**Kick-off: electric actuator for engine governors**

A regional water utility is renewing the governors on its standby generator and pump engines and buys by open tender. It needs a cylindrical, flange-mounted electric actuator that pushes the engine's fuel rack. One fitter must be able to exchange it whole, on site, with hand tools. We plan for 3,000 a year.

**What it must do**
- Travel 22 mm. Pushing out gives more fuel.
- Hold 31 N at any point of the travel for as long as the engine runs. Reach 58 N peak from cold on 12 V.
- Move the unloaded shaft from 10 to 90 % of travel in under 35 ms.
- Settle steadily anywhere in the travel. The speed controller measures engine speed only and gets no position signal.
- Go to zero fuel by itself when power is lost, mounted at any angle.

**What it meets**
- A flat steel bracket, 6 mm thick, with four M6 bolts on a 57 mm square and a 25 mm centre hole.
- An M6 rod end. The shaft's tip stands 25 mm ahead of the mounting face at zero fuel.
- The controller's two-wire output: 12 V pulsed (14 V with the engine running), 10 A fuse, adjustable current limit, switch-off voltage clamped at 12 V. The harness takes two insulated male tabs, 6.35 x 0.8 mm.

**Limits**
- Behind the mounting face: 150 mm long and 85 mm square. Loose leads may bend outside that.
- Mass: 2 kg at most, since it hangs on a vibrating engine.
- Air up to 85 °C, blown by the engine fan on most sets and still on a few. Dust, oil and diesel mist.

**Cost**
Works cost of 95 euros at most. The tender fixes our price for four years.

Our own shop does machining, presswork and assembly. Regular suppliers cover castings, forgings, sintered parts, sheet metal, heat treatment, plastics, rubber, springs, grinding, plating, windings and electronics.

---

**What moves the rack**

The speed rules first. From 10 to 90 % of the travel is 17.6 mm, and in 35 ms that is about 500 mm/s. A small motor on a 5 mm screw would have to turn at 6,000 rpm, get there within a few milliseconds, and still let a spring drive it back when the power fails. It would also want a position sensor. A solenoid has one moving body, two wires and no gearing, and a spring returns it. I take the solenoid.

Its ordinary form fails, though. A flat-faced plunger 33 mm across, with a 22 mm gap and 2,130 ampere-turns, sees 0.12 T, and B²A/2µ0 gives 5 N. That wouldn't even lift the return spring off its seat.

The controller doesn't know the position either, so the shaft must find its own. At a fixed current the spring's force must rise faster with travel than the magnet's pull. Otherwise the shaft snaps to full fuel.

**A level pull over 22 mm**

So the armature gets a deep conical socket that slides over a conical pole. The socket's wall is a wedge, 0.6 mm thick at its mouth. Its section grows from 56 to 370 mm² over 21.5 mm, or 14.6 mm² for each millimetre of overlap. At about 2 T in saturated steel that is 0.029 mWb per millimetre. Times 2,130 ampere-turns, it gives 62 N at most. Steel and gaps take their share, and I count on 53 N at full stroke, still to be tested.

The half angle is 5.5 degrees, with 12.5 degrees on the last 2.5 mm of the pole. A 15 degree cone would shrink the pole to 16.8 mm near its tip, and leave 0.9 mm of wall round a 15 mm bearing. The slim cone leaves 4.6 mm. At rest the mouth already overlaps the pole by 2 mm. At full stroke the cones are 0.35 mm apart.

The spring has 0.66 N/mm. It is 46 mm long free and 35.5 mm fitted, so it gives 0.66 x 10.5 = 7 N at rest and 0.66 x 32.5 = 21 N at full stroke. That rise of 14 N should outrun the magnet's, which I estimate at 6 N. A stiffer spring would be steadier, but the coil pays for each newton in heat. The need is then 31 + 21 = 52 N at full stroke, against the 53 N. If the shaft points up, the plunger's weight adds 2.7 N, and 55 N are too many.

**The coil, and the bolts that limit it**

The M6 bolts lie 40.3 mm from the axis, and their heads reach in to 35.3 mm. A housing of 68 mm leaves them 1.3 mm. With a 3 mm wall, the coil has a 62 mm bore to live in.

It takes 576 turns of 0.9 mm wire in twelve layers. The mean turn is 152 mm, so 88 m of wire give 2.4 ohms and 5 A cold at 12 V. At 3.7 A that is 33 W cold, and about 45 W at 120 °C. The heat leaves through 0.8 mm of filled epoxy, the housing, the flange and the bracket.

**A body that carries flux**

Flange, housing and pole are one steel circuit. Cut from solid, they would need a 100 mm bar 73 mm long, 4.5 kg for 0.63 kg of part. The cost aim rules that out. Instead the flange is laser-cut from plate, the housing turned from tube and the pole from bar. All three are mild steel, copper-brazed in one furnace run. The seats for the front bearing, the flux ring and the cover are bored afterwards in one clamping, so brazing distortion doesn't reach them.

The flux ring closes the circuit to the armature across a 0.3 mm gap. Its hub lengthens the gap's face and centres the rear bearing's carrier. The carrier is turned aluminium, because a steel one would pull the armature back.

Neither the S235 of body and flux ring nor the armature's free-cutting steel is normally sold to a magnetic specification. A batch that saturates 6 % lower would cost 3 to 6 N. That leaves 50 N at best against the 52 N needed, so I buy both steels with a saturation of at least 2.0 T, the figure behind the 62 N, proved on a sample of each batch. They cost more that way.

**Keeping the armature off the iron**

An off-centre armature is pulled further off centre, by up to 1,800 N/mm as I estimate it. The bearings' centres are 70 mm apart. With 48EI/L³, an 8 mm shaft gives 5,900 N/mm, and a 6 mm one 1,870 N/mm, which is no margin. I take 8 mm.

Plain bushes lose too. At 0.05 mm off centre the side pull is 90 N, and a friction of 0.15 makes 13.5 N, more than the spring has at rest. So two bought ball bushings, 8 x 15 x 17, carry a hardened shaft with hard chrome.

The rear bushing reaches into a hollow in the armature, and the spring stands round the bushing's boss. Set end to end, they would add 18.5 mm and make the body 152.5 mm long, over the limit.

A 2.5 mm rubber pad ends the outward stroke and a 2 mm bumper the inward one, so rubber takes the landing at both ends.

**Leads and sealing**

The winding's ends are soldered to two cups in a cradle on the moulded bobbin. The cradle takes a pull on the leads before the magnet wire does. The leads, 0.75 mm² and rated 200 °C, go straight out through a rubber grommet, then in one sleeve toward the tabs. Nothing electrical moves. A wiper seals the shaft. The drawn stainless cover is pressed and bonded into the collar.

**Assembly and exchange**

1. Braze, bore and plate the body.
2. Set the wound bobbin on a bead of epoxy, which dams the resin from the working gap, and pour.
3. Push the leads in and solder them through the open collar.
4. Press in the flux ring and fit its lock ring, the front bushing and the wiper.
5. Insert shaft and armature, screw the carrier down, then add spring, plate and clip.
6. Measure force against current, close the cover, and crimp the tabs on last.

The unit isn't opened in service. The fitter undoes four bolts, the rod end and two tabs.

**Check against the brief**

- Travel 22 mm: met, between the two rubber stops: at rest the pad lies 54 mm behind the mounting face and the pole's end 32 mm.
- 58 N peak: to be tested. I expect 60 N at rest, falling to 52 N at full stroke, so only the start of the travel reaches it. Pushing straight up, it is missed, at 60 - 2.7 = 57 N.
- 31 N held at 85 °C in fan air: to be tested. It needs 3.7 A, which a hot coil draws only on the 14 V of a running engine. Upward, this too is missed, by 2 N. For both, the armature's wedge must gain more section per millimetre, and the pull be worked out anew.
- 31 N held in still air at 85 °C: missed. The limit there is about 3 A, which leaves 29 N at rest and 21 N at full stroke. More copper would cool the coil, but the bolt heads leave it only 1.3 mm all round, and a longer coil makes a longer and heavier body. So the body must get more cooling surface within the 85 mm square, clear of the bolts and their key: enough to shed 3.7² x 3.8 = 52 W with the coil at 167 °C, the hottest at which 14 V still drive 3.7 A, where it now sheds 35 W at 180 °C. It has to be tested in still air, and adds mass and cost.
- Step under 35 ms: to be tested. I estimate 23 ms cold and 27 ms hot for the bare shaft. Under load it is slower.
- Steady at any position: to be tested. The margin is thinnest in the first and last millimetres.
- Return at any angle: to be tested. Uphill, 7 N stand against 2.7 N of plunger weight and about 2 N of wiper drag. That leaves 2.3 N to bring back rod end and rack. The buyer must tell us their weight and drag, and the spring must be stiffened if they take more.
- Bracket and rod end: met, with four 6.6 mm holes on 57 mm and an M6 stud whose tip is at 25 mm. The 8 mm shaft passes the 25 mm centre hole.
- Controller and harness: met, with about 6 A cold on 14 V against the 10 A fuse, and two 6.35 x 0.8 mm tabs.
- Size: met without the added cooling surface, at 134 mm long of 150 and 73 mm across collar and grommet of 85, and to be checked with it.
- Mass: to be checked with the added cooling surface. Without it the actuator has about 1.7 kg, which leaves 0.3 kg but is already over the 1.5 kg I had set myself.
- Dust and mist: to be tested.
- Engine vibration: not shown. We need its level from the buyer, then a shake test with the cooling surface on.
- Exchange with hand tools: met, with two awkward points. The 72 mm collar overhangs the bolt heads, so the bolts go in from the side, and a 5 mm key passes the collar by 1.4 mm. The shaft has no flats, so once the jam nut is loose it is turned out of the rod end by hand.
- 95 euros: not costed. The brazed body, the moulded bobbin and the bought bearings serve it. Before release it must be costed whole, at 3,000 a year and with supply prices for all four years.

One more weak spot: there is no thermal cut-out, so the controller's current limit must be set. If that is forgotten, the coil can overheat in diesel mist. The added cooling surface must cure that too: at 167 °C the coil draws no more from 14 V than the 3.7 A whose heat the body then sheds, so it gets no hotter, which has to be tested in still air with the limit unset.

The model you see next still lacks the added cooling surface and the stronger wedge. We won't release the actuator until both are put right.

design.py (build123d, millimetres) builds the pieces and their assembly, and ends with product, the parts list, where each made piece names the folder of its shop programs. Its other words: bodies: what moves as one, the first standing still; joins: how the copies of a body hold; joints: a tree, each at 0 in the pose drawn; flexible: thin and springy; stops: copies that meet at the end of a range; springs: their two ends; cables: drawn only; order: each copy with the way it comes from, and how far; show: about six seconds of the product at work; stands: false if it is held, hung or bolted down; mounted: what a wall, door or bench holds; part_of: the larger machine; in_place: wound, tied or threaded where it sits; yearly: how many are made in a year; spec: the ratings, loads, sizes and flows of such a product; aside: pushed off its place meanwhile; drives: what moves each axis; tools: tool points with their payload.

FILE: design.py
"""Flange-mount proportional linear actuator for engine governing: 12 V, 22 mm stroke, 58 N."""
import math

from build123d import *


# Each piece is built along its own z, which points from the mounting face toward the cover.
STROKE = 22
LEAD_IN = 0.5  # chamfer at seats, spigots and shaft ends
EDGE = 0.3  # broken edge

# Flange
FLANGE_W, FLANGE_T, FLANGE_R = 70, 6, 1.5
BOLT_PITCH, BOLT_HOLE = 57, 6.6  # clearance holes for M6, ISO 273
FLANGE_BORE, RECESS_D, RECESS_L = 20, 65, 1  # they centre the pole and the housing
BRAZE_GAP = 0.06  # on the diameter
PEG_D, PEG_L, PEG_R, PEG_HOLE, PEG_HOLE_L = 2.5, 1.5, 26, 2.7, 2  # the bobbin's peg turns its splices toward the lead hole

# Housing
BODY_D, BODY_L, FOOT_R = 68, 42, 1
COLLAR_D, COLLAR_L, HOUSING_L = 72, 12, 67
COVER_SEAT_D = 65
BODY_BORE, RING_SEAT_D = 62, 64
EXIT_D, EXIT_Z = 6.5, 51  # lead hole, on the right side behind the collar, above the coil and its resin
SPOT_D, SPOT_X = 10, 34.5  # flat seat of the grommet's head

# Bought guides of the shaft
SHAFT_D = 8  # between g6 and f6 over its hard chrome, and three times as stiff between its bushings as the armature's side pull
SHAFT_PLAY, CHROME = 0.01, 0.015  # the journal is ground to h6, under size by this play in the bushings and by the chrome on each side
BUSH_D, BUSH_L, BUSH_SUNK = 15, 17, 2.5  # ball bushing of size LM8S in an H7 seat, between a shoulder and a snap ring
SEAL_L, SEAL_AT = 3, 1  # wiper 8 x 15 x 3

# Bought clips and rings
CLIP_D, CLIP_T, CLIP_GROOVE_D, CLIP_GROOVE_W = 12, 0.7, 6, 0.75  # DIN 6799 size 6
SNAP_GROOVE_D, SNAP_GROOVE_W, SNAP_T, SNAP_W = 15.5, 1.1, 1, 1.3  # snap ring for a 15 bore
LOCK_GROOVE_D, LOCK_GROOVE_W, LOCK_T, LOCK_W = 66.2, 1.6, 1.5, 2.3  # snap ring for a 65 bore, behind the flux ring

# Armature. The slim taper keeps the working gap small over the whole stroke, and the wedge of the mouth saturates
# a little further with each millimetre of overlap: so the pull stays nearly level, and position follows current.
TAPER, TIP_TAPER, TIP_L = 5.5, 12.5, 2.5  # half angles of socket and pole, along their length and at the pole's tip
ARMATURE_D, ARMATURE_L, ARMATURE_BORE = 33, 57, 8.02
MOUTH_D, MOUTH_LAND, WEDGE_L = 29, 0.6, 21.5
WASHER_D, WASHER_T, WASHER_BORE, WASHER_PRESS = 15, 2, 8.5, 0.05
PAD_D, PAD_BORE, PAD_T = 22, 14, 2.5  # cushions the outward stop, and keeps the iron faces from sticking
CLIP_POCKET_D = 12.5
HOLLOW_D, HOLLOW_FLOOR_D, HOLLOW_L = 25, 21, 12  # clears the carrier's nose
VENT_D, VENT_Z = 2, 24

# Pole
SPIGOT_SUNK = 0.5  # stays under the mounting face at the plate's least thickness
POLE_COLLAR_D, POLE_COLLAR_L, POLE_BORE = 33.8, 2, 9
MOUTH_CLEAR, CONE_GAP = 1, 0.35  # axial and radial, at full stroke
OVERLAP = 2  # of mouth and pole, at rest

# Coil: twelve layers of 48 turns. At 0.959 over the enamel they take 46 by 11.5, even with no layer nested in the one below.
BOBBIN_L, BOBBIN_D, BOBBIN_BORE, CHEEK_T, BOBBIN_DRAFT = 51.2, 60.5, 34, 1.3, 0.6
WINDING_BORE, WINDING_D, MAGNET_WIRE = 37, 60, 0.9
SLOT_W, SLOT_Y, WIRE_BEND = 1.4, 4.3, 0.7  # start and finish leave through a slot each in the rear cheek
TAPE_T, TAPE_W = 0.2, 48
SPLICE_D, SPLICE_L, SPLICE_X, SPLICE_CUP, SPLICE_EYE = 2.2, 5, 23.5, 3, 1  # x: its inner end; eye: from there to the magnet wire
CRADLE_H, CRADLE_WALL = 2, 1  # holds both splices on the rear cheek; its outer wall takes a pull on the leads
POTTING_L = 47  # the metered resin stops short of the rear cheek and of the lead hole

# Flux ring and carrier
RING_T, RING_GAP, RING_PRESS = 4.5, 0.3, 0.06
HUB_D, HUB_L, HUB_BEVEL = 40, 5, 1.3  # widens the gap face and centres the carrier; the bevel eases the pull at full stroke
NOTCH_W, NOTCH_X, NOTCH_R = 11.5, 21.5, 2.5  # passes over cradle and grommet
CARRIER_D, CARRIER_PLAY, CARRIER_T = 58, 0.02, 4  # H7/g6 on the hub, both turned
SCREWS, SCREW_PCD, SCREW_D, SCREW_L, SCREW_HOLE, SCREW_ANGLE = 3, 51, 3, 8, 3.4, 60  # angle: from the notch
PILOT_WALL, BARREL_D, BARREL_BORE, FLOOR_T = 2, 39.5, 35.5, 2.5
NOSE_D, NOSE_H, LIP_T, LIP_BORE = 19, 9, 1.5, 10
BOSS_D, BOSS_TIP_D, BOSS_LAND = 18.9, 18.4, 2
BUMPER_D, BUMPER_BORE, BUMPER_T = 35, 25, 2

# Spring and shaft
SPRING_D, SPRING_WIRE, SPRING_COILS, SPRING_FREE, SPRING_FITTED = 22, 1.3, 5, 46, 35.5  # 0.66 N/mm
PLATE_D, PLATE_T, PLATE_BORE, PLATE_HUB_L, PLATE_RECESS = 22.5, 1.5, 8.1, 1.5, 0.8
SHAFT_OUT, TAIL_L = 25, 2.5
THREAD_D, THREAD_PITCH, THREAD_L, THREAD_LEAD_IN = 6, 1, 15, 0.75  # M6 x 1 for the linkage
STUD_L = 17  # turned down into the shafting's tough core
NUT_AF, NUT_T, NUT_BACK = 10, 3, 10  # ISO 4035 M6

# Cover
COVER_D, SHOULDER_Z, SHOULDER_R = 63.6, 55.5, 3.5
CONE_D, CONE_TIP_D, CONE_H, CONE_ROOT_R, CONE_TIP_R = 35, 20.5, 16, 2.5, 3
STEP_L, STEP_R = 1, 1
COVER_T, SKIRT_L, COVER_PRESS = 0.8, 10.3, 0.08  # the skirt stops on the lock ring
SKIRT_STOCK, SKIRT_LEAD_IN, SKIRT_LEAD_L = 0.12, 0.3, 1.2  # the skirt is drawn so much larger a side, and turned to its fit

# Label and leads
LABEL_W, LABEL_L, LABEL_T, LABEL_AT, LABEL_END = 27, 90, 0.1, 7.5, 142  # end: degrees from +x
LEAD_D = 1.6
LEAD_PITCH = 3  # in cradle and grommet
SLEEVE_D, SLEEVE_WALL = 6, 0.5
GROMMET_D, GROMMET_HEAD_L, GROMMET_L, GROMMET_SQUEEZE, SLEEVE_SUNK = 9, 2.5, 4, 0.4, 2  # the squeeze shuts it on the wall and on both leads
TERMINAL_L, SHROUD_L, SHROUD_W, SHROUD_H, SHROUD_WALL, SHROUD_BEVEL = 23, 11, 10.5, 6.5, 0.6, 0.8
NECK_D, BELL_D, BELL_L, BELL_FLARE = 3.9, 5.8, 4.5, 2
TAB_W, TAB_T, TAB_L, CRIMP_D = 6.35, 0.8, 8, 2.8  # 6.35 x 0.8 push-on tab, IEC 61210

# Stations along the axis, from the mounting face, with the shaft at rest
COIL_AT = FLANGE_T - RECESS_L
CONE_AT = COIL_AT + POLE_COLLAR_L
ARMATURE_AT = CONE_AT + MOUTH_CLEAR + STROKE
POLE_L = ARMATURE_AT + OVERLAP
FRONT_SEAT_AT = POLE_L - BUSH_SUNK - BUSH_L
WASHER_AT = POLE_L + STROKE + PAD_T
MID_CLIP_AT = WASHER_AT + WASHER_T + CLIP_GROOVE_W - CLIP_T
BUMPER_AT = ARMATURE_AT + ARMATURE_L
COLLAR_AT = FLANGE_T + HOUSING_L - COLLAR_L
RING_AT = COLLAR_AT - RING_T
COVER_AT = COLLAR_AT + LOCK_T
SPRING_AT = BUMPER_AT + BUMPER_T + FLOOR_T
PLATE_AT = SPRING_AT + SPRING_FITTED - PLATE_HUB_L
TAIL_CLIP_AT = PLATE_AT + PLATE_HUB_L + PLATE_T - PLATE_RECESS
EXIT_AT = FLANGE_T + EXIT_Z

# Sizes that follow from these
SLOPE, TIP_SLOPE = math.tan(math.radians(TAPER)), math.tan(math.radians(TIP_TAPER))
SOCKET_L, SOCKET_KNEE_L = WASHER_AT - ARMATURE_AT, STROKE + OVERLAP - TIP_L
SOCKET_KNEE_D = MOUTH_D - 2 * SOCKET_KNEE_L * SLOPE
SOCKET_FLOOR_D = SOCKET_KNEE_D - 2 * (SOCKET_L - SOCKET_KNEE_L) * TIP_SLOPE
MOUTH_OUTSIDE_D = MOUTH_D + 2 * MOUTH_LAND
POLE_ROOT_D = MOUTH_D - 2 * CONE_GAP + 2 * MOUTH_CLEAR * SLOPE
POLE_KNEE_D = SOCKET_KNEE_D - 2 * CONE_GAP
POLE_TIP_D = POLE_KNEE_D - 2 * TIP_L * TIP_SLOPE
RING_BORE = ARMATURE_D + 2 * RING_GAP
PILOT_D, PILOT_L = HUB_D + 2 * PILOT_WALL, HUB_L + LEAD_IN
FLOOR_Z = BUMPER_AT + BUMPER_T - COLLAR_AT
REAR_SEAT_Z = FLOOR_Z - NOSE_H + BUSH_SUNK
CARRIER_L = REAR_SEAT_Z + BUSH_L + LIP_T
SHAFT_L = SHAFT_OUT + TAIL_CLIP_AT + CLIP_T + TAIL_L
JOURNAL_D = SHAFT_D - SHAFT_PLAY - 2 * CHROME
GROOVES_Z = (SHAFT_OUT + MID_CLIP_AT, SHAFT_OUT + TAIL_CLIP_AT + CLIP_T - CLIP_GROOVE_W)
WINDING_Z = CHEEK_T + (BOBBIN_D - WINDING_BORE) / 2 * math.tan(math.radians(BOBBIN_DRAFT))
SPLICE_Z, EYE_X = EXIT_AT - COIL_AT, SPLICE_X + SPLICE_EYE  # in the bobbin's frame
START_X = math.sqrt(((WINDING_BORE + MAGNET_WIRE) / 2 + EDGE) ** 2 - SLOT_Y ** 2)
FINISH_X = math.sqrt((WINDING_D / 2 - MAGNET_WIRE) ** 2 - SLOT_Y ** 2)
SKIRT_D = COVER_SEAT_D + COVER_PRESS
AXIS_Z = COLLAR_D / 2

# Lie of the sleeve and of the terminals (wire end, toward the mouth, across the tab), in the product's frame
SLEEVE_WAY = [(42, -61.5, 36), (43.5, -76, 36.5), (43.5, -95, 36.5), (42.5, -114, 36.5), (38.5, -129, 36)]
SLEEVE_END = (-0.35, -0.9, 0)
# The loose sleeve flattens in its bend and at its end: share of its length, wide, flat, and the degrees by which the wide way leans to the left
SLEEVE_OVALS = [(0, 6, 6, 0), (0.03, 6.6, 5.3, 0), (0.06, 7.2, 4.5, 0), (0.09, 7.5, 4.1, 0), (0.14, 7.5, 4.1, 0), (0.22, 7, 4.8, 10), (0.35, 6.5, 5.4, 20),
                (0.55, 6.3, 5.7, 30), (0.75, 6.6, 5.3, 40), (0.88, 7.2, 4.6, 45), (1, 7.6, 4.2, 45)]
TERMINALS = [((19, -137.5, 40.5), (-1, -0.2, 0.2), (-0.2, 0.2, -1)),
             ((25.5, -140, 26), (-0.75, -0.1, -0.65), (0.45, 0.6, -0.65))]

ON_END = (Align.CENTER, Align.CENTER, Align.MIN)


def half_section(*points):
    """Half of a turned piece's section, from (diameter, z) corners."""
    return Polygon(*[(d / 2, z) for d, z in points], align=None)


def corners(sketch, *points):
    """The corners of a half section at these (diameter, z)."""
    return [min(sketch.vertices(), key=lambda v: math.hypot(v.X - d / 2, v.Y - z)) for d, z in points]


def make_flange():
    """It is also the base of the magnetic circuit, between pole and housing."""
    with BuildPart() as flange:
        with BuildSketch():
            RectangleRounded(FLANGE_W, FLANGE_W, FLANGE_R)
        extrude(amount=FLANGE_T)
        with GridLocations(BOLT_PITCH, BOLT_PITCH, 2, 2):
            Hole(BOLT_HOLE / 2)
        chamfer([edge for hole in flange.faces().sort_by(Axis.Z)[-1].inner_wires() for edge in hole.edges()], EDGE)
        with Locations((0, 0, FLANGE_T)):
            CounterBoreHole(FLANGE_BORE / 2, RECESS_D / 2, RECESS_L)
        chamfer(min(flange.edges().filter_by_position(Axis.Z, COIL_AT, COIL_AT), key=lambda edge: edge.length), EDGE)
        with Locations((-PEG_R, 0, COIL_AT)):
            Hole(PEG_HOLE / 2, PEG_HOLE_L)
    return flange.part


def make_housing():
    """z = 0 is the flange's back; the spigot below it stands in the flange's recess."""
    spigot, ledge, step = RECESS_D - BRAZE_GAP, RING_AT - FLANGE_T, HOUSING_L - COLLAR_L
    with BuildPart() as housing:
        with BuildSketch(Plane.XZ) as wall:
            half_section((BODY_BORE, -RECESS_L), (spigot, -RECESS_L), (spigot, 0), (BODY_D, 0), (BODY_D, BODY_L), (COLLAR_D, step), (COLLAR_D, HOUSING_L),
                         (COVER_SEAT_D, HOUSING_L), (COVER_SEAT_D, step + LOCK_GROOVE_W), (LOCK_GROOVE_D, step + LOCK_GROOVE_W), (LOCK_GROOVE_D, step),
                         (RING_SEAT_D, step), (RING_SEAT_D, ledge), (BODY_BORE, ledge))
            fillet(corners(wall, (BODY_D, 0)), FOOT_R)
            chamfer(corners(wall, (spigot, -RECESS_L), (COLLAR_D, HOUSING_L), (COVER_SEAT_D, HOUSING_L), (RING_SEAT_D, step)), EDGE)
        revolve(axis=Axis.Z)
        for across, start in ((SPOT_D, SPOT_X), (EXIT_D, 0)):
            with BuildSketch(Plane.YZ.offset(start)):
                with Locations((0, EXIT_Z)):
                    Circle(across / 2)
            extrude(amount=BODY_D, mode=Mode.SUBTRACT)
        with BuildSketch(Plane.YZ.offset(SPOT_X)):
            with Locations((0, EXIT_Z)):
                Circle(EXIT_D / 2 + LEAD_IN)
        extrude(amount=-LEAD_IN, taper=45, mode=Mode.SUBTRACT)
    return housing.part


def make_pole():
    """z = 0 is the mounting face. The bushing's seat opens toward the collar, so that it is bored in one clamping with the housing's seats."""
    spigot, wiper = FLANGE_BORE - BRAZE_GAP, SEAL_AT + SEAL_L
    with BuildPart() as pole:
        with BuildSketch(Plane.XZ) as body:
            half_section((BUSH_D, SPIGOT_SUNK), (spigot, SPIGOT_SUNK), (spigot, COIL_AT), (POLE_COLLAR_D, COIL_AT), (POLE_COLLAR_D, CONE_AT), (POLE_ROOT_D, CONE_AT),
                         (POLE_KNEE_D, POLE_L - TIP_L), (POLE_TIP_D, POLE_L), (BUSH_D, POLE_L), (BUSH_D, FRONT_SEAT_AT), (POLE_BORE, FRONT_SEAT_AT),
                         (POLE_BORE, wiper), (BUSH_D, wiper))
            chamfer(corners(body, (BUSH_D, SPIGOT_SUNK), (spigot, SPIGOT_SUNK), (POLE_COLLAR_D, CONE_AT), (BUSH_D, POLE_L)), LEAD_IN)
            with Locations((BUSH_D / 2, FRONT_SEAT_AT + BUSH_L)):
                Rectangle(SNAP_GROOVE_D - BUSH_D, SNAP_GROOVE_W, align=(Align.CENTER, Align.MIN), mode=Mode.SUBTRACT)
        revolve(axis=Axis.Z)
    return pole.part


def make_bobbin():
    """Its bore is narrowest where the pole's collar ends, and drafted both ways from there; so are the cheeks' inner faces.
    The start's slot runs down to the barrel, so that no layer crosses that wire."""
    foot = BOBBIN_BORE + 2 * POLE_COLLAR_L * math.tan(math.radians(BOBBIN_DRAFT))
    mouth = BOBBIN_BORE + 2 * (BOBBIN_L - POLE_COLLAR_L) * math.tan(math.radians(BOBBIN_DRAFT))
    top = BOBBIN_L - WINDING_Z
    with BuildPart() as bobbin:
        with BuildSketch(Plane.XZ) as wall:
            half_section((foot, 0), (BOBBIN_D, 0), (BOBBIN_D, CHEEK_T), (WINDING_BORE, WINDING_Z), (WINDING_BORE, top),
                         (BOBBIN_D, BOBBIN_L - CHEEK_T), (BOBBIN_D, BOBBIN_L), (mouth, BOBBIN_L), (BOBBIN_BORE, POLE_COLLAR_L))
            fillet(corners(wall, (WINDING_BORE, WINDING_Z), (WINDING_BORE, top), (foot, 0), (mouth, BOBBIN_L)), EDGE)
        revolve(axis=Axis.Z)
        with BuildSketch():
            with Locations((-PEG_R, 0)):
                Circle(PEG_D / 2)
        extrude(amount=-PEG_L, taper=5)
        with BuildSketch(Plane.XY.offset(BOBBIN_L)):
            with Locations((SPLICE_X + SPLICE_L / 2, 0)):
                Rectangle(SPLICE_L + 2 * CRADLE_WALL, 2 * SLOT_Y - SLOT_W)
        extrude(amount=CRADLE_H)
        # Troughs for the splices, for the leads through the outer wall, and for the magnet wires through the side walls
        for width, start, length in ((SPLICE_D, SPLICE_X, SPLICE_L), (LEAD_D, SPLICE_X + SPLICE_L, BOBBIN_D)):
            with BuildSketch(Plane.YZ.offset(start)):
                with Locations((0, SPLICE_Z + CRADLE_H / 2)), GridLocations(LEAD_PITCH, 0, 2, 1):
                    SlotCenterToCenter(CRADLE_H, width, rotation=90)
            extrude(amount=length, mode=Mode.SUBTRACT)
        with BuildSketch(Plane.XY.offset(BOBBIN_L)):
            with Locations((EYE_X, 0)), GridLocations(0, LEAD_PITCH + SLOT_Y, 1, 2):
                Rectangle(SLOT_W, SLOT_Y)
        extrude(amount=CRADLE_H, mode=Mode.SUBTRACT)
        with BuildSketch(Plane.XY.offset(top - EDGE)):
            with Locations((0, SLOT_Y), (EYE_X - SLOT_W / 2, -SLOT_Y)):
                Rectangle(BOBBIN_D, SLOT_W, align=(Align.MIN, Align.CENTER))
            Circle(WINDING_BORE / 2, mode=Mode.SUBTRACT)
        extrude(amount=WINDING_Z + EDGE, mode=Mode.SUBTRACT)
    return bobbin.part


def make_winding():
    """The layers as one ring, in the bobbin's frame. The start leaves the first layer and the finish the last, each through its slot to its splice."""
    top, in_slot = BOBBIN_L - WINDING_Z, BOBBIN_L - WINDING_Z / 2
    with BuildPart() as winding:
        with BuildSketch(Plane.XZ) as layers:
            half_section((WINDING_BORE, WINDING_Z), (WINDING_D, WINDING_Z), (WINDING_D, top), (WINDING_BORE, top))
            fillet(corners(layers, (WINDING_BORE, WINDING_Z), (WINDING_BORE, top)), EDGE)
        revolve(axis=Axis.Z)
        for x, side in ((START_X, 1), (FINISH_X, -1)):
            y = side * SLOT_Y
            with BuildLine() as end:
                FilletPolyline((x, y, top - MAGNET_WIRE), (x, y, in_slot), (EYE_X, y, in_slot), (EYE_X, y, SPLICE_Z), (EYE_X, side * (LEAD_PITCH - MAGNET_WIRE) / 2, SPLICE_Z),
                               radius=WIRE_BEND)
            with BuildSketch(Plane(end.line @ 0, z_dir=end.line % 0)):
                Circle(MAGNET_WIRE / 2)
            sweep(path=end.line)
    return winding.part


def plain_ring(outside, bore, length):
    """The tape, the two rubber stops and the spring's envelope."""
    with BuildPart() as ring:
        with BuildSketch():
            Circle(outside / 2)
            Circle(bore / 2, mode=Mode.SUBTRACT)
        extrude(amount=length)
    return ring.part


def make_coil_tape():
    return plain_ring(WINDING_D + 2 * TAPE_T, WINDING_D, TAPE_W)


def make_splice():
    """z = 0 is its inner end. The magnet wire goes through the eye, and the lead into the cup, which is cut open toward +y for the iron."""
    with BuildPart() as splice:
        Cylinder(SPLICE_D / 2, SPLICE_L, align=ON_END)
        with Locations((0, 0, SPLICE_L)):
            Hole(LEAD_D / 2, SPLICE_CUP)
        with Locations((0, LEAD_D / 4, SPLICE_L)):
            Box(SPLICE_D, SPLICE_D, SPLICE_CUP / 2, align=(Align.CENTER, Align.MIN, Align.MAX), mode=Mode.SUBTRACT)
        with Locations((0, 0, SPLICE_EYE)):
            Cylinder(MAGNET_WIRE / 2, 2 * SPLICE_D, rotation=(0, 90, 0), mode=Mode.SUBTRACT)
    return splice.part


def make_grommet():
    """z = 0 is the underside of its head. Each lead has a hole of its own, and the sleeve ends in the head."""
    plug, floor = EXIT_D + GROMMET_SQUEEZE, GROMMET_HEAD_L - SLEEVE_SUNK
    with BuildPart() as grommet:
        with BuildSketch(Plane.XZ) as body:
            half_section((0, -GROMMET_L), (plug, -GROMMET_L), (plug, -LEAD_IN), (plug + 2 * LEAD_IN, 0), (GROMMET_D, 0), (GROMMET_D, GROMMET_HEAD_L),
                         (SLEEVE_D, GROMMET_HEAD_L), (SLEEVE_D, floor), (0, floor))
            chamfer(corners(body, (plug, -GROMMET_L)), LEAD_IN)
            fillet(corners(body, (GROMMET_D, GROMMET_HEAD_L)), 2 * LEAD_IN)
        revolve(axis=Axis.Z)
        with GridLocations(LEAD_PITCH, 0, 2, 1):
            Hole(LEAD_D / 2)
    return grommet.part


def make_potting():
    """Epoxy between coil and housing, in the bobbin's frame. It holds the coil and carries its heat to the wall."""
    taped = WINDING_D + 2 * TAPE_T
    with BuildPart() as potting:
        with BuildSketch(Plane.XZ):
            half_section((BOBBIN_D, 0), (BODY_BORE, 0), (BODY_BORE, POTTING_L), (taped, POTTING_L), (taped, WINDING_Z), (BOBBIN_D, WINDING_Z))
        revolve(axis=Axis.Z)
    return potting.part


def make_flux_ring():
    outside, top = RING_SEAT_D + RING_PRESS, RING_T + HUB_L
    with BuildPart() as ring:
        with BuildSketch(Plane.XZ) as body:
            half_section((RING_BORE, 0), (outside, 0), (outside, RING_T), (HUB_D - CARRIER_PLAY, RING_T), (HUB_D - CARRIER_PLAY, top), (RING_BORE, top))
            chamfer(corners(body, (outside, 0), (HUB_D - CARRIER_PLAY, top)), LEAD_IN)
            chamfer(corners(body, (RING_BORE, 0), (outside, RING_T)), EDGE)
            chamfer(corners(body, (RING_BORE, top)), HUB_BEVEL)
        revolve(axis=Axis.Z)
        with PolarLocations(SCREW_PCD / 2, SCREWS, SCREW_ANGLE):
            Hole(SCREW_D / 2)
        with BuildSketch():
            with Locations((NOTCH_X, 0)):
                RectangleRounded(outside, NOTCH_W, NOTCH_R, align=(Align.MIN, Align.CENTER))
        extrude(amount=RING_T, mode=Mode.SUBTRACT)
    return ring.part


def make_carrier():
    """Non-magnetic, so that it doesn't pull the armature back; holds the rear bushing and seats the spring. Its face, pilot bore and bushing seat all open one way."""
    seat, nose, lip, shoulder = FLOOR_Z + FLOOR_T, FLOOR_Z - NOSE_H, REAR_SEAT_Z + BUSH_L, PILOT_L + PILOT_WALL
    with BuildPart() as carrier:
        with BuildSketch(Plane.XZ) as body:
            half_section((HUB_D, 0), (CARRIER_D, 0), (CARRIER_D, CARRIER_T), (PILOT_D, CARRIER_T), (PILOT_D, shoulder), (BARREL_D, shoulder), (BARREL_D, seat),
                         (BOSS_D, seat), (BOSS_D, seat + BOSS_LAND), (BOSS_TIP_D, CARRIER_L), (LIP_BORE, CARRIER_L), (LIP_BORE, lip), (BUSH_D, lip), (BUSH_D, nose),
                         (NOSE_D, nose), (NOSE_D, FLOOR_Z), (BARREL_BORE, FLOOR_Z), (BARREL_BORE, PILOT_L), (HUB_D, PILOT_L))
            chamfer(corners(body, (HUB_D, 0), (CARRIER_D, 0), (CARRIER_D, CARRIER_T), (PILOT_D, shoulder), (BARREL_D, seat), (BUSH_D, nose)), LEAD_IN)
            with Locations((BUSH_D / 2, REAR_SEAT_Z)):
                Rectangle(SNAP_GROOVE_D - BUSH_D, SNAP_GROOVE_W, align=(Align.CENTER, Align.MAX), mode=Mode.SUBTRACT)
        revolve(axis=Axis.Z)
        with PolarLocations(SCREW_PCD / 2, SCREWS, SCREW_ANGLE):
            Hole(SCREW_HOLE / 2)
    return carrier.part


def make_bumper():
    return plain_ring(BUMPER_D, BUMPER_BORE, BUMPER_T)


def make_shaft():
    """The journal is as ground, without its chrome. z = 0 is the threaded end."""
    with BuildPart() as shaft:
        with BuildSketch(Plane.XZ) as body:
            half_section((0, 0), (THREAD_D, 0), (THREAD_D, STUD_L), (JOURNAL_D, STUD_L), (JOURNAL_D, SHAFT_L), (0, SHAFT_L))
            chamfer(corners(body, (THREAD_D, 0)), THREAD_LEAD_IN)
            chamfer(corners(body, (JOURNAL_D, STUD_L), (JOURNAL_D, SHAFT_L)), LEAD_IN)
        revolve(axis=Axis.Z)
        with BuildSketch(*[Plane.XY.offset(z) for z in GROOVES_Z]):
            Circle(SHAFT_D)
            Circle(CLIP_GROOVE_D / 2, mode=Mode.SUBTRACT)
        extrude(amount=CLIP_GROOVE_W, mode=Mode.SUBTRACT)
    return shaft.part


def make_armature():
    """z = 0 is the mouth of the socket."""
    seat, hollow = SOCKET_L + WASHER_T, ARMATURE_L - HOLLOW_L
    pocket = seat + CLIP_GROOVE_W
    with BuildPart() as armature:
        with BuildSketch(Plane.XZ) as body:
            half_section((MOUTH_D, 0), (MOUTH_OUTSIDE_D, 0), (ARMATURE_D, WEDGE_L), (ARMATURE_D, ARMATURE_L), (HOLLOW_D, ARMATURE_L), (HOLLOW_FLOOR_D, hollow),
                         (ARMATURE_BORE, hollow), (ARMATURE_BORE, pocket), (CLIP_POCKET_D, pocket), (CLIP_POCKET_D, seat), (WASHER_D, seat), (WASHER_D, SOCKET_L),
                         (SOCKET_FLOOR_D, SOCKET_L), (SOCKET_KNEE_D, SOCKET_KNEE_L))
            chamfer(corners(body, (ARMATURE_D, ARMATURE_L)), LEAD_IN)
            chamfer(corners(body, (WASHER_D, SOCKET_L)), EDGE)
        revolve(axis=Axis.Z)
        with Locations((0, 0, VENT_Z)):
            Cylinder(VENT_D / 2, 2 * ARMATURE_D, rotation=(90, 0, 0), mode=Mode.SUBTRACT)
    return armature.part


def make_stop_washer():
    """Shuts the clip in its pocket, flush with the socket's floor."""
    with BuildPart() as washer:
        Cylinder((WASHER_D + WASHER_PRESS) / 2, WASHER_T, align=ON_END)
        chamfer(washer.edges().filter_by(GeomType.CIRCLE), EDGE)
        Hole(WASHER_BORE / 2)
    return washer.part


def make_stop_pad():
    return plain_ring(PAD_D, PAD_BORE, PAD_T)


def make_return_spring():
    return plain_ring(SPRING_D, SPRING_D - 2 * SPRING_WIRE, SPRING_FITTED)


def make_spring_plate():
    """Its hub centres the spring, and its recess keeps the clip from opening."""
    top = PLATE_HUB_L + PLATE_T
    with BuildPart() as plate:
        with BuildSketch(Plane.XZ) as body:
            half_section((PLATE_BORE, 0), (BOSS_D, 0), (BOSS_D, PLATE_HUB_L), (PLATE_D, PLATE_HUB_L), (PLATE_D, top), (CLIP_POCKET_D, top),
                         (CLIP_POCKET_D, top - PLATE_RECESS), (PLATE_BORE, top - PLATE_RECESS))
            chamfer(corners(body, (BOSS_D, 0), (PLATE_D, top), (PLATE_BORE, 0)), EDGE)
        revolve(axis=Axis.Z)
    return plate.part


def cover_form(inset, run_out=0):
    """The drawn cover's outside as a solid, or with inset the face that lies so far inside it; run_out lengthens the skirt."""
    skirt, wall = SKIRT_D + 2 * SKIRT_STOCK - 2 * inset, COVER_D - 2 * inset
    cone, step = math.atan2((CONE_D - CONE_TIP_D) / 2, CONE_H), math.atan2((skirt - wall) / 2, STEP_L)
    cone_in, step_in = 2 * inset * math.tan((math.pi / 2 - cone) / 2), inset * math.tan(step / 2)
    shoulder, tip = SHOULDER_Z - inset, SHOULDER_Z + CONE_H - inset
    bends = {(skirt, SKIRT_L - step_in): STEP_R + COVER_T - inset, (wall, SKIRT_L + STEP_L - step_in): STEP_R + inset, (wall, shoulder): SHOULDER_R - inset,
             (CONE_D - cone_in, shoulder): CONE_ROOT_R + inset, (CONE_TIP_D - cone_in, tip): CONE_TIP_R - inset}
    with BuildPart() as form:
        with BuildSketch(Plane.XZ) as body:
            half_section((0, -run_out), (skirt, -run_out), *bends, (0, tip))
            for corner, radius in bends.items():
                fillet(corners(body, corner), radius)
        revolve(axis=Axis.Z)
    return form.part


def make_cover():
    outside, inside = cover_form(0), cover_form(COVER_T)
    with BuildPart() as cover:
        add(outside)
        add(inside, mode=Mode.SUBTRACT)
        with BuildSketch(Plane.XZ):
            half_section((SKIRT_D - 2 * SKIRT_LEAD_IN, 0), (COLLAR_D, 0), (COLLAR_D, SHOULDER_Z), (SKIRT_D, SHOULDER_Z), (SKIRT_D, SKIRT_LEAD_L))
        revolve(axis=Axis.Z, mode=Mode.SUBTRACT)
    return cover.part


def make_label():
    """Blank, curved to the housing; it starts on +x and runs round counter-clockwise."""
    with BuildPart() as label:
        with BuildSketch(Plane.XZ):
            half_section((BODY_D, 0), (BODY_D + 2 * LABEL_T, 0), (BODY_D + 2 * LABEL_T, LABEL_W), (BODY_D, LABEL_W))
        revolve(axis=Axis.Z, revolution_arc=LABEL_ARC)
    return label.part


def make_ball_bushing():
    groove_d, groove_w, groove_z = 14.3, 1.1, 2.75
    with BuildPart() as bushing:
        Cylinder(BUSH_D / 2, BUSH_L, align=ON_END)
        chamfer(bushing.edges().filter_by(GeomType.CIRCLE), LEAD_IN)
        Hole(SHAFT_D / 2)
        with BuildSketch(Plane.XY.offset(groove_z), Plane.XY.offset(BUSH_L - groove_z - groove_w)):
            Circle(BUSH_D)
            Circle(groove_d / 2, mode=Mode.SUBTRACT)
        extrude(amount=groove_w, mode=Mode.SUBTRACT)
    return bushing.part


def make_wiper_seal():
    """A steel case with a lip that points outward."""
    with BuildPart() as seal:
        with BuildSketch(Plane.XZ):
            half_section((SHAFT_D, 0), (SHAFT_D + 1, 0), (SHAFT_D + 2.5, SEAL_L / 3), (BUSH_D - 2, SEAL_L / 3), (BUSH_D - 2, 0), (BUSH_D, 0), (BUSH_D, SEAL_L),
                         (SHAFT_D + 1.5, SEAL_L), (SHAFT_D + 1.5, SEAL_L / 2), (SHAFT_D, SEAL_L / 6))
        revolve(axis=Axis.Z)
    return seal.part


def split_ring(groove_d, width, thickness):
    with BuildPart() as ring:
        with BuildSketch():
            Circle(groove_d / 2)
            Circle(groove_d / 2 - width, mode=Mode.SUBTRACT)
            Rectangle(groove_d, 3 * width, align=(Align.MIN, Align.CENTER), mode=Mode.SUBTRACT)
        extrude(amount=thickness)
    return ring.part


def make_snap_ring():
    return split_ring(SNAP_GROOVE_D, SNAP_W, SNAP_T)


def make_lock_ring():
    return split_ring(LOCK_GROOVE_D, LOCK_W, LOCK_T)


def make_shaft_clip():
    with BuildPart() as clip:
        with BuildSketch():
            Circle(CLIP_D / 2)
            Circle(CLIP_GROOVE_D / 2, mode=Mode.SUBTRACT)
            Rectangle(CLIP_D, 0.82 * CLIP_GROOVE_D, align=(Align.MIN, Align.CENTER), mode=Mode.SUBTRACT)
        extrude(amount=CLIP_T)
    return clip.part


def make_carrier_screw():
    head_d, key_af, key_depth = 5.5, 2.5, 1.65  # ISO 4762 M3
    with BuildPart() as screw:
        Cylinder(head_d / 2, SCREW_D, align=ON_END)
        Cylinder(SCREW_D / 2, SCREW_L, align=(Align.CENTER, Align.CENTER, Align.MAX))
        chamfer(screw.edges().filter_by(GeomType.CIRCLE).sort_by(Axis.Z)[::3], EDGE)
        with BuildSketch(Plane.XY.offset(SCREW_D)):
            RegularPolygon(key_af / 2, 6, major_radius=False)
        extrude(amount=-key_depth, mode=Mode.SUBTRACT)
    return screw.part


def make_jam_nut():
    over, bevel = NUT_AF * 1.2, NUT_AF * 0.06
    with BuildPart() as nut:
        with BuildSketch():
            RegularPolygon(NUT_AF / 2, 6, major_radius=False)
        extrude(amount=NUT_T)
        with BuildSketch(Plane.XZ):
            half_section((THREAD_D, 0), (NUT_AF, 0), (over, bevel), (over, NUT_T - bevel), (NUT_AF, NUT_T), (THREAD_D, NUT_T))
        revolve(axis=Axis.Z, mode=Mode.INTERSECT)
    return nut.part


def make_terminal_shell():
    """z = 0 is the wire's end; the shroud opens at the far end."""
    back = TERMINAL_L - SHROUD_L
    with BuildPart() as shell:
        with BuildSketch(Plane.XY.offset(back)) as shroud:
            Rectangle(SHROUD_W, SHROUD_H)
            chamfer(shroud.vertices(), SHROUD_BEVEL)
        extrude(amount=SHROUD_L)
        chamfer(shell.faces().sort_by(Axis.Z)[0].edges(), SHROUD_WALL)
        with BuildSketch(Plane.XY.offset(TERMINAL_L)) as room:
            Rectangle(SHROUD_W - 2 * SHROUD_WALL, SHROUD_H - 2 * SHROUD_WALL)
            chamfer(room.vertices(), SHROUD_WALL)
        extrude(amount=2 * SHROUD_WALL - SHROUD_L, mode=Mode.SUBTRACT)
        with BuildSketch(Plane.XZ) as barrel:
            half_section((BELL_D - 2 * SHROUD_WALL, 0), (BELL_D, 0), (BELL_D, BELL_L), (NECK_D, BELL_L + BELL_FLARE), (NECK_D, back), (CRIMP_D, back),
                         (CRIMP_D, BELL_L + BELL_FLARE), (BELL_D - 2 * SHROUD_WALL, BELL_L))
            fillet(corners(barrel, (BELL_D, BELL_L), (NECK_D, BELL_L + BELL_FLARE)), BELL_FLARE)
        revolve(axis=Axis.Z)
        Hole(CRIMP_D / 2)
    return shell.part


def make_terminal_tab():
    start, root = BELL_L + BELL_FLARE, TERMINAL_L - SHROUD_L + 2 * SHROUD_WALL
    with BuildPart() as tab:
        with BuildSketch(Plane.XZ):
            half_section((LEAD_D, start), (CRIMP_D, start), (CRIMP_D, root), (0, root), (0, start + LEAD_D), (LEAD_D, start + LEAD_D))
        revolve(axis=Axis.Z)
        with Locations((0, 0, root)):
            Box(TAB_W, TAB_T, TAB_L, align=ON_END)
        chamfer(tab.edges().filter_by(Axis.Y).group_by(Axis.Z)[-1], TAB_T)
    return tab.part


def at(station, turn=0):
    """The place of a piece whose origin lies on the axis at this station."""
    return Location((0, -station, AXIS_Z), (90, 0, 0)) * Rot(0, 0, turn)


def at_exit(out, across=0):
    """A place on the lead hole's axis, so far out from the housing's: z points outward, y toward the cover."""
    return at(EXIT_AT) * Plane.YZ.location * Pos(across, 0, out)


OUTWARD, ACROSS = Vector(1, 0, 0), Vector(0, 0, 1)  # along the lead hole, and from one lead to the other
SLEEVE_START, SLEEVE_FREE = at_exit(SPOT_X + GROMMET_HEAD_L - SLEEVE_SUNK).position, at_exit(SPOT_X + GROMMET_HEAD_L).position
LABEL_ARC = math.degrees(LABEL_L / (BODY_D / 2 + LABEL_T / 2))


def sleeve_sections():
    """From the grommet forward beside the cover: each section's plane, with x the wide way, and its two sizes."""
    with BuildLine() as line:
        bend = TangentArc(SLEEVE_FREE, SLEEVE_WAY[0], tangent=OUTWARD)
        Spline(*SLEEVE_WAY, tangents=(bend % 1, Vector(SLEEVE_END).normalized()))
    way, sections = line.wire(), []
    for share, wide, flat, lean in SLEEVE_OVALS:
        along, across = way % share, ACROSS.rotate(Axis.Y, -lean)
        sections.append((Plane(way @ share, x_dir=across - along * along.dot(across), z_dir=along), wide, flat))
    return sections


def make_sleeve():
    """Its origin is its end in the grommet."""
    sections = [(Plane(Pos(-SLEEVE_START) * plane.location), wide, flat) for plane, wide, flat in sleeve_sections()]
    with BuildPart() as sleeve:
        for inset, mode in ((0, Mode.ADD), (SLEEVE_WALL, Mode.SUBTRACT)):
            ovals = []
            for plane, wide, flat in sections:
                with BuildSketch(plane, mode=Mode.PRIVATE) as oval:
                    Ellipse(wide / 2 - inset, flat / 2 - inset)
                ovals.append(oval.sketch)
            extrude(ovals[0], amount=-SLEEVE_SUNK, mode=mode)
            loft(ovals, mode=mode)
    return sleeve.part


def terminal_place(wire_end, toward, across):
    toward = Vector(toward).normalized()
    return Plane(wire_end, x_dir=Vector(across) - toward * toward.dot(Vector(across)), z_dir=toward).location


def lead(side, terminal):
    """One lead, straight from its splice through the grommet, then along the sleeve into its terminal's crimp."""
    place, inward, sections = terminal_place(*terminal), Vector(terminal[1]).normalized(), sleeve_sections()
    way = [(at_exit(out, side * LEAD_PITCH / 2).position, OUTWARD) for out in (SPLICE_X + SPLICE_L - SPLICE_CUP, SPOT_X + GROMMET_HEAD_L)]
    for (plane, _, _), (share, *_) in zip(sections[2:], SLEEVE_OVALS[2:]):
        drawn_in = 0.7 * LEAD_D * share ** 4  # the terminals pull the leads to one side
        way.append((plane.origin + plane.x_dir * (side * 0.55 * LEAD_D + drawn_in), plane.z_dir))
    mouth, heading = way.pop()
    chord = (place.position - mouth).normalized()
    way += [(mouth, (2 * heading + chord).normalized()), (place.position, (inward + 3 * chord).normalized()), (place.position + inward * (BELL_L + BELL_FLARE + LEAD_D), inward)]
    return {"d": LEAD_D, "finish": "#1050b0 plastic", "through": [["frame", list(point), list(heading)] for point, heading in way]}

if __name__ == "__main__":
    bushing, snap_ring, clip, screw, splice = make_ball_bushing(), make_snap_ring(), make_shaft_clip(), make_carrier_screw(), make_splice()
    shell, tab = make_terminal_shell(), make_terminal_tab()
    assembly = Compound(children=[
        at(0) * make_flange(),  # Flange-1
        at(0) * make_pole(),  # Pole-1
        at(FLANGE_T) * make_housing(),  # Housing-1
        at(SEAL_AT) * make_wiper_seal(),  # Wiper seal-1
        at(FRONT_SEAT_AT) * bushing,  # Ball bushing-1
        at(FRONT_SEAT_AT + BUSH_L + SNAP_GROOVE_W - SNAP_T) * snap_ring,  # Snap ring-1
        at(COIL_AT) * make_bobbin(),  # Bobbin-1
        at(COIL_AT) * make_winding(),  # Winding-1
        at(COIL_AT + WINDING_Z) * make_coil_tape(),  # Coil tape-1
        *[at_exit(SPLICE_X, side * LEAD_PITCH / 2) * splice for side in (1, -1)],  # Splice
        at_exit(SPOT_X) * make_grommet(),  # Grommet-1
        at(COIL_AT) * make_potting(),  # Potting-1
        at(RING_AT) * make_flux_ring(),  # Flux ring-1
        at(COLLAR_AT, 180) * make_lock_ring(),  # Lock ring-1
        at(-SHAFT_OUT) * make_shaft(),  # Shaft-1
        at(MID_CLIP_AT) * clip,  # Shaft clip-1
        at(ARMATURE_AT) * make_armature(),  # Armature-1
        at(WASHER_AT) * make_stop_washer(),  # Stop washer-1
        at(WASHER_AT - PAD_T) * make_stop_pad(),  # Stop pad-1
        at(COLLAR_AT) * make_carrier(),  # Carrier-1
        at(BUMPER_AT) * make_bumper(),  # Bumper-1
        at(COLLAR_AT + REAR_SEAT_Z) * bushing,  # Ball bushing-2
        at(COLLAR_AT + REAR_SEAT_Z - SNAP_GROOVE_W) * snap_ring,  # Snap ring-2
        *[at(COLLAR_AT + CARRIER_T) * place * screw for place in PolarLocations(SCREW_PCD / 2, SCREWS, SCREW_ANGLE)],  # Carrier screw
        at(SPRING_AT) * make_return_spring(),  # Return spring-1
        at(PLATE_AT) * make_spring_plate(),  # Spring plate-1
        at(TAIL_CLIP_AT) * clip,  # Shaft clip-2
        at(COVER_AT) * make_cover(),  # Cover-1
        at(NUT_BACK - SHAFT_OUT) * make_jam_nut(),  # Jam nut-1
        at(LABEL_AT, LABEL_END - LABEL_ARC) * make_label(),  # Label-1
        Location(SLEEVE_START) * make_sleeve(),  # Sleeve-1
        *[terminal_place(*terminal) * shell for terminal in TERMINALS],  # Terminal shell
        *[terminal_place(*terminal) * tab for terminal in TERMINALS],  # Terminal tab
    ])

BACK, FRONT = [0, -1, 0], [0, 1, 0]  # toward the cover, toward the linkage
TERMINAL = "fully insulated male push-on crimp terminal 6.35 x 0.8, red, 0.5 to 1.5 mm2, 10 A"
CIRCUIT_STEEL = "mild steel S235, saturation at least 2.0 T"  # proved on a sample of each batch, as is the armature's

product = {
    "name": "Flange-mount proportional linear actuator, 12 V",
    "yearly": 3000,
    "part_of": "engine speed governor",
    "stands": False,
    "mounted": ["Flange-1"],
    "pieces": {
        "Flange": {"folder": "flange", "material": CIRCUIT_STEEL, "finish": "zinc steel"},
        "Pole": {"folder": "pole", "material": CIRCUIT_STEEL, "finish": "zinc steel"},
        "Housing": {"folder": "housing", "material": CIRCUIT_STEEL, "finish": "zinc steel"},
        "Bobbin": {"folder": "bobbin", "material": "PPS-GF40", "finish": "black plastic"},
        "Flux ring": {"folder": "flux_ring", "material": CIRCUIT_STEEL, "finish": "zinc steel"},
        "Shaft": {"folder": "shaft", "material": "hardened shaft steel", "finish": "chrome",
                  "threads": [{"male": True, "d": THREAD_D, "pitch": THREAD_PITCH, "from": [0, 0, 0], "to": [0, 0, THREAD_L]}]},
        "Armature": {"folder": "armature", "material": "free-cutting steel 11SMnPb30, saturation at least 2.0 T", "finish": "zinc steel"},
        "Stop washer": {"folder": "stop_washer", "material": "brass C360", "finish": "brass"},
        "Stop pad": {"folder": "stop_pad", "material": "rubber FKM", "finish": "black rubber"},
        "Carrier": {"folder": "carrier", "material": "aluminium 6061-T6", "finish": "aluminium"},
        "Bumper": {"folder": "bumper", "material": "rubber FKM", "finish": "black rubber"},
        "Return spring": {"folder": "return_spring", "material": "spring steel", "finish": "steel"},
        "Spring plate": {"folder": "spring_plate", "material": "free-cutting steel 11SMnPb30", "finish": "zinc steel"},
        "Cover": {"folder": "cover", "material": "stainless steel 304", "finish": "polished stainless steel"},
        "Grommet": {"folder": "grommet", "material": "rubber FKM", "finish": "black rubber"},
        "Label": {"bought": "blank self-adhesive polyester label 27 x 90", "material": "PET", "finish": "white plastic", "grams": 0.3},
        "Winding": {"bought": "enamelled copper magnet wire 0.9 mm, IEC 60317 grade 1, class 200, wound as a solenoid coil of 576 turns, 12 V, 2.4 ohm", "material": "copper", "finish": "copper", "grams": 497},
        "Coil tape": {"bought": "polyimide electrical tape 48 mm, class H, three turns", "material": "polyimide", "finish": "#c07818 plastic", "grams": 2.5},
        "Potting": {"bought": "mineral-filled epoxy potting resin, 0.6 W/mK, class H", "material": "epoxy resin", "finish": "black plastic", "grams": 11},
        "Splice": {"bought": "tinned brass solder-cup terminal 2.2 x 5 with an eye, 10 A", "material": "brass", "finish": "tin", "grams": 0.1},
        "Sleeve": {"bought": "acrylic-coated glass braid sleeving, bore 5, 155 C", "material": "glass braid", "flexible": True, "finish": "black rubber", "grams": 1.1},
        "Terminal shell": {"bought": TERMINAL, "material": "PA6", "finish": "#b81820 plastic", "grams": 0.4},
        "Terminal tab": {"bought": TERMINAL, "material": "brass", "finish": "tin", "grams": 0.6},
        "Ball bushing": {"bought": "linear ball bearing 8 x 15 x 17, size LM8S, all steel with a steel retainer and no seals, PFPE grease, 150 C", "material": "bearing steel 100Cr6", "finish": "steel", "grams": 11},
        "Wiper seal": {"bought": "steel-cased FKM rod wiper seal 8 x 15 x 3", "material": "rubber FKM", "finish": "black rubber", "grams": 1.2},
        "Snap ring": {"bought": "snap ring (circlip) for a 15 mm bore, section 1 x 1.3", "material": "spring steel", "finish": "blackened steel", "grams": 0.4, "flexible": True},
        "Lock ring": {"bought": "snap ring (circlip) for a 65 mm bore, section 1.5 x 2.3", "material": "spring steel", "finish": "blackened steel", "grams": 5.2, "flexible": True},
        "Shaft clip": {"bought": "DIN6799 6"},
        "Carrier screw": {"bought": "ISO4762 M3x8"},
        "Jam nut": {"bought": "ISO4035 M6"},  # only run on, until the fitter locks it against the linkage's rod end
    },
    "bodies": {"frame": ["Flange-1"], "plunger": ["Shaft-1", "Armature-1", "Stop washer-1", "Stop pad-1", "Shaft clip-1", "Shaft clip-2", "Spring plate-1", "Jam nut-1"]},
    "joins": [
        ["Pole-1", "Flange-1", "braze"], ["Housing-1", "Flange-1", "braze"],  # copper, in one furnace run
        ["Wiper seal-1", "Pole-1", "press"],
        ["Winding-1", "Bobbin-1", "linked"], ["Coil tape-1", "Winding-1", "glue"],
        *[[f"Splice-{n}", *held] for n in (1, 2) for held in (("Bobbin-1", "glue"), ("Winding-1", "solder"))],  # a solder that melts over 230 C, also for the leads
        ["Bobbin-1", "Flange-1", "glue"], ["Bobbin-1", "Pole-1", "glue"],  # a closed bead of paste epoxy round the pole's collar, cured before the pour, dams the resin
        *[["Potting-1", wetted, "glue"] for wetted in ("Housing-1", "Coil tape-1", "Bobbin-1")],
        ["Grommet-1", "Housing-1", "press"], ["Sleeve-1", "Grommet-1", "glue"],
        ["Flux ring-1", "Housing-1", "press"], ["Lock ring-1", "Housing-1", "snap"],
        ["Armature-1", "Shaft-1", "glue"],  # retaining compound, cured in a centring jig; the clip carries the thrust
        ["Stop washer-1", "Armature-1", "press"], ["Stop pad-1", "Armature-1", "glue"],
        *[[f"Carrier screw-{n + 1}", "Flux ring-1", "glue"] for n in range(SCREWS)],  # threadlocker
        ["Shaft clip-1", "Shaft-1", "snap"], ["Shaft clip-2", "Shaft-1", "snap"],
        ["Bumper-1", "Carrier-1", "glue"], ["Snap ring-1", "Pole-1", "snap"], ["Snap ring-2", "Carrier-1", "snap"],
        ["Cover-1", "Housing-1", "press"], ["Cover-1", "Housing-1", "glue"],  # retaining compound under the skirt, which also seals it
        ["Label-1", "Housing-1", "glue"],
    ],
    # The round shaft can also turn in its bushings, until the linkage holds it
    "joints": [{"name": "stroke", "type": "slide", "on": "frame", "moves": "plunger", "at": [0, 0, AXIS_Z], "axis": FRONT, "range": [0, STROKE]}],
    "stops": [{"joint": "stroke", "at": 0, "between": ["Armature-1", "Bumper-1"]}, {"joint": "stroke", "at": STROKE, "between": ["Stop pad-1", "Pole-1"]}],
    "springs": [{"copy": "Return spring-1", "from": ["frame", [0, -SPRING_AT, AXIS_Z]], "to": ["plunger", [0, -SPRING_AT - SPRING_FITTED, AXIS_Z]]}],
    # A solenoid, without magnets. After the spring, 12 V give 39 N at rest and 31 N at full stroke with the coil at 120 C, and 60 to 52 N cold.
    # Its rating is the bare shaft's step time, under 35 ms from 10 to 90 % of the stroke; the speed is the stroke over that time
    "drives": [{"joint": "stroke", "by": ["Winding-1", "Armature-1"], "rated": 31, "peak": 58, "speed": 630, "brake": False}],
    "tools": [{"on": "Shaft-1", "at": [0, SHAFT_OUT, AXIS_Z], "payload_kg": 3.1}],  # it carries nothing: this is its rated thrust as a weight
    # One rail: 12 V DC (14 V with the engine running), pulsed by the separate speed controller. That holds the switch, a 10 A fuse for the leads,
    # a freewheel path clamped at 12 V for a quick return, and the coil's protection: after 2 s it limits the current to what keeps the coil
    # under 180 C and the bushings under 150 C, which is 3.7 A in the engine fan's air up to 85 C; in still air, 3.7 A to 50 C, 3.4 A at 65 C and 3 A at 85 C.
    # The heat leaves through potting, housing, flange and the steel bracket. On 12 V, the coil's own resistance holds it within its class without that limit.
    # It feeds the coil (2.4 ohm) through two tabs and two 0.75 mm2 leads rated 200 C, without polarity. From rest to full stroke,
    # 1.1 to 1.6 A hold the bare shaft and 3.2 to 3.7 A hold 31 N; 3.4 A give the rated 0.68 J.
    # There is no brake, encoder or board; with the current cut, the spring takes the shaft back to zero fuel.
    "cables": [lead(1, TERMINALS[0]), lead(-1, TERMINALS[1])],
    "order": [
        {"put": ["Flange-1"]},
        {"put": ["Pole-1"], "from": BACK, "travel": 10},
        {"put": ["Housing-1"], "from": BACK, "travel": 45},
        {"group": "coil", "steps": [
            {"put": ["Bobbin-1"]},
            {"put": ["Splice-1", "Splice-2"], "from": BACK, "travel": 5},
            {"put": ["Winding-1"], "in_place": "wound"},
            {"put": ["Coil tape-1"], "in_place": "wound"}]},
        {"put": ["@coil"], "from": BACK, "travel": 75},
        {"put": ["Potting-1"], "in_place": "poured"},
        # The lead set goes in straight from outside: its two stripped ends slide into the cups, and are soldered from the open collar
        {"group": "lead set", "steps": [{"put": ["Grommet-1"]}, {"put": ["Sleeve-1"], "from": list(OUTWARD), "travel": 5}]},
        {"put": ["@lead set"], "from": list(OUTWARD), "travel": 12},
        {"put": ["Flux ring-1"], "from": BACK, "travel": 25},
        {"put": ["Lock ring-1"], "from": BACK, "travel": 15},
        {"put": ["Ball bushing-1"], "from": BACK, "travel": 65},
        {"put": ["Snap ring-1"], "from": BACK, "travel": 48},
        {"put": ["Wiper seal-1"], "from": FRONT, "travel": 6},
        {"group": "plunger", "steps": [
            {"put": ["Shaft-1"]},
            {"put": ["Shaft clip-1"], "from": [-1, 0, 0], "travel": 12},
            {"put": ["Armature-1"], "from": BACK, "travel": 100},
            {"put": ["Stop washer-1"], "from": FRONT, "travel": 95},
            {"put": ["Stop pad-1"], "from": FRONT, "travel": 95}]},
        {"put": ["@plunger"], "from": BACK, "travel": 105},
        {"group": "carrier", "steps": [
            {"put": ["Carrier-1"]},
            {"put": ["Bumper-1"], "from": FRONT, "travel": 30},
            {"put": ["Ball bushing-2"], "from": FRONT, "travel": 42},
            {"put": ["Snap ring-2"], "from": FRONT, "travel": 25}]},
        {"put": ["@carrier"], "from": BACK, "travel": 75},
        {"put": [f"Carrier screw-{n + 1}" for n in range(SCREWS)], "from": BACK, "travel": 80},
        {"put": ["Return spring-1"], "from": BACK, "travel": 45},
        {"put": ["Spring plate-1"], "from": BACK, "travel": 10},
        {"put": ["Shaft clip-2"], "from": [-1, 0, 0], "travel": 18, "aside": {"Spring plate-1": [0, 1, 0]}},
        {"put": ["Cover-1"], "from": BACK, "travel": 75},
        {"put": ["Jam nut-1"], "from": FRONT, "travel": 18},
        {"put": ["Label-1"], "from": [0.35, 0, 0.94], "travel": 40},
        *[{"put": [f"Terminal shell-{n}", f"Terminal tab-{n}"], "from": list(toward), "travel": 10} for n, (_, toward, _) in enumerate(TERMINALS, 1)],
    ],
    "show": [
        {"move": {"stroke": STROKE}, "seconds": 1}, {"move": {"stroke": 8}, "seconds": 1.2}, {"move": {"stroke": 18}, "seconds": 1},
        {"move": {"stroke": 14}, "seconds": 0.8}, {"move": {"stroke": 6}, "seconds": 1}, {"move": {"stroke": 0}, "seconds": 1}],
    "spec": {
        "grams": 1500,
        "volts": 12,
        "watts": 37,  # holding 31 N at mid-stroke, hot; 6 for the bare shaft, and 61 at the full 12 V, cold
        # rated: the coil's pull at full stroke and 3.7 A, of which the spring takes 21 N
        "work": [{"drive": "stroke", "by": "motor", "out": "stroke", "travel": STROKE, "newtons": 31, "rated": 53}],
        "mates": [["Shaft-1", "M6"], ["Flange-1", f"holes {BOLT_PITCH}"]],
        "loads": [{"on": "Shaft-1", "newtons": 58, "way": BACK, "at": [0, SHAFT_OUT, AXIS_Z]}],
    },
}
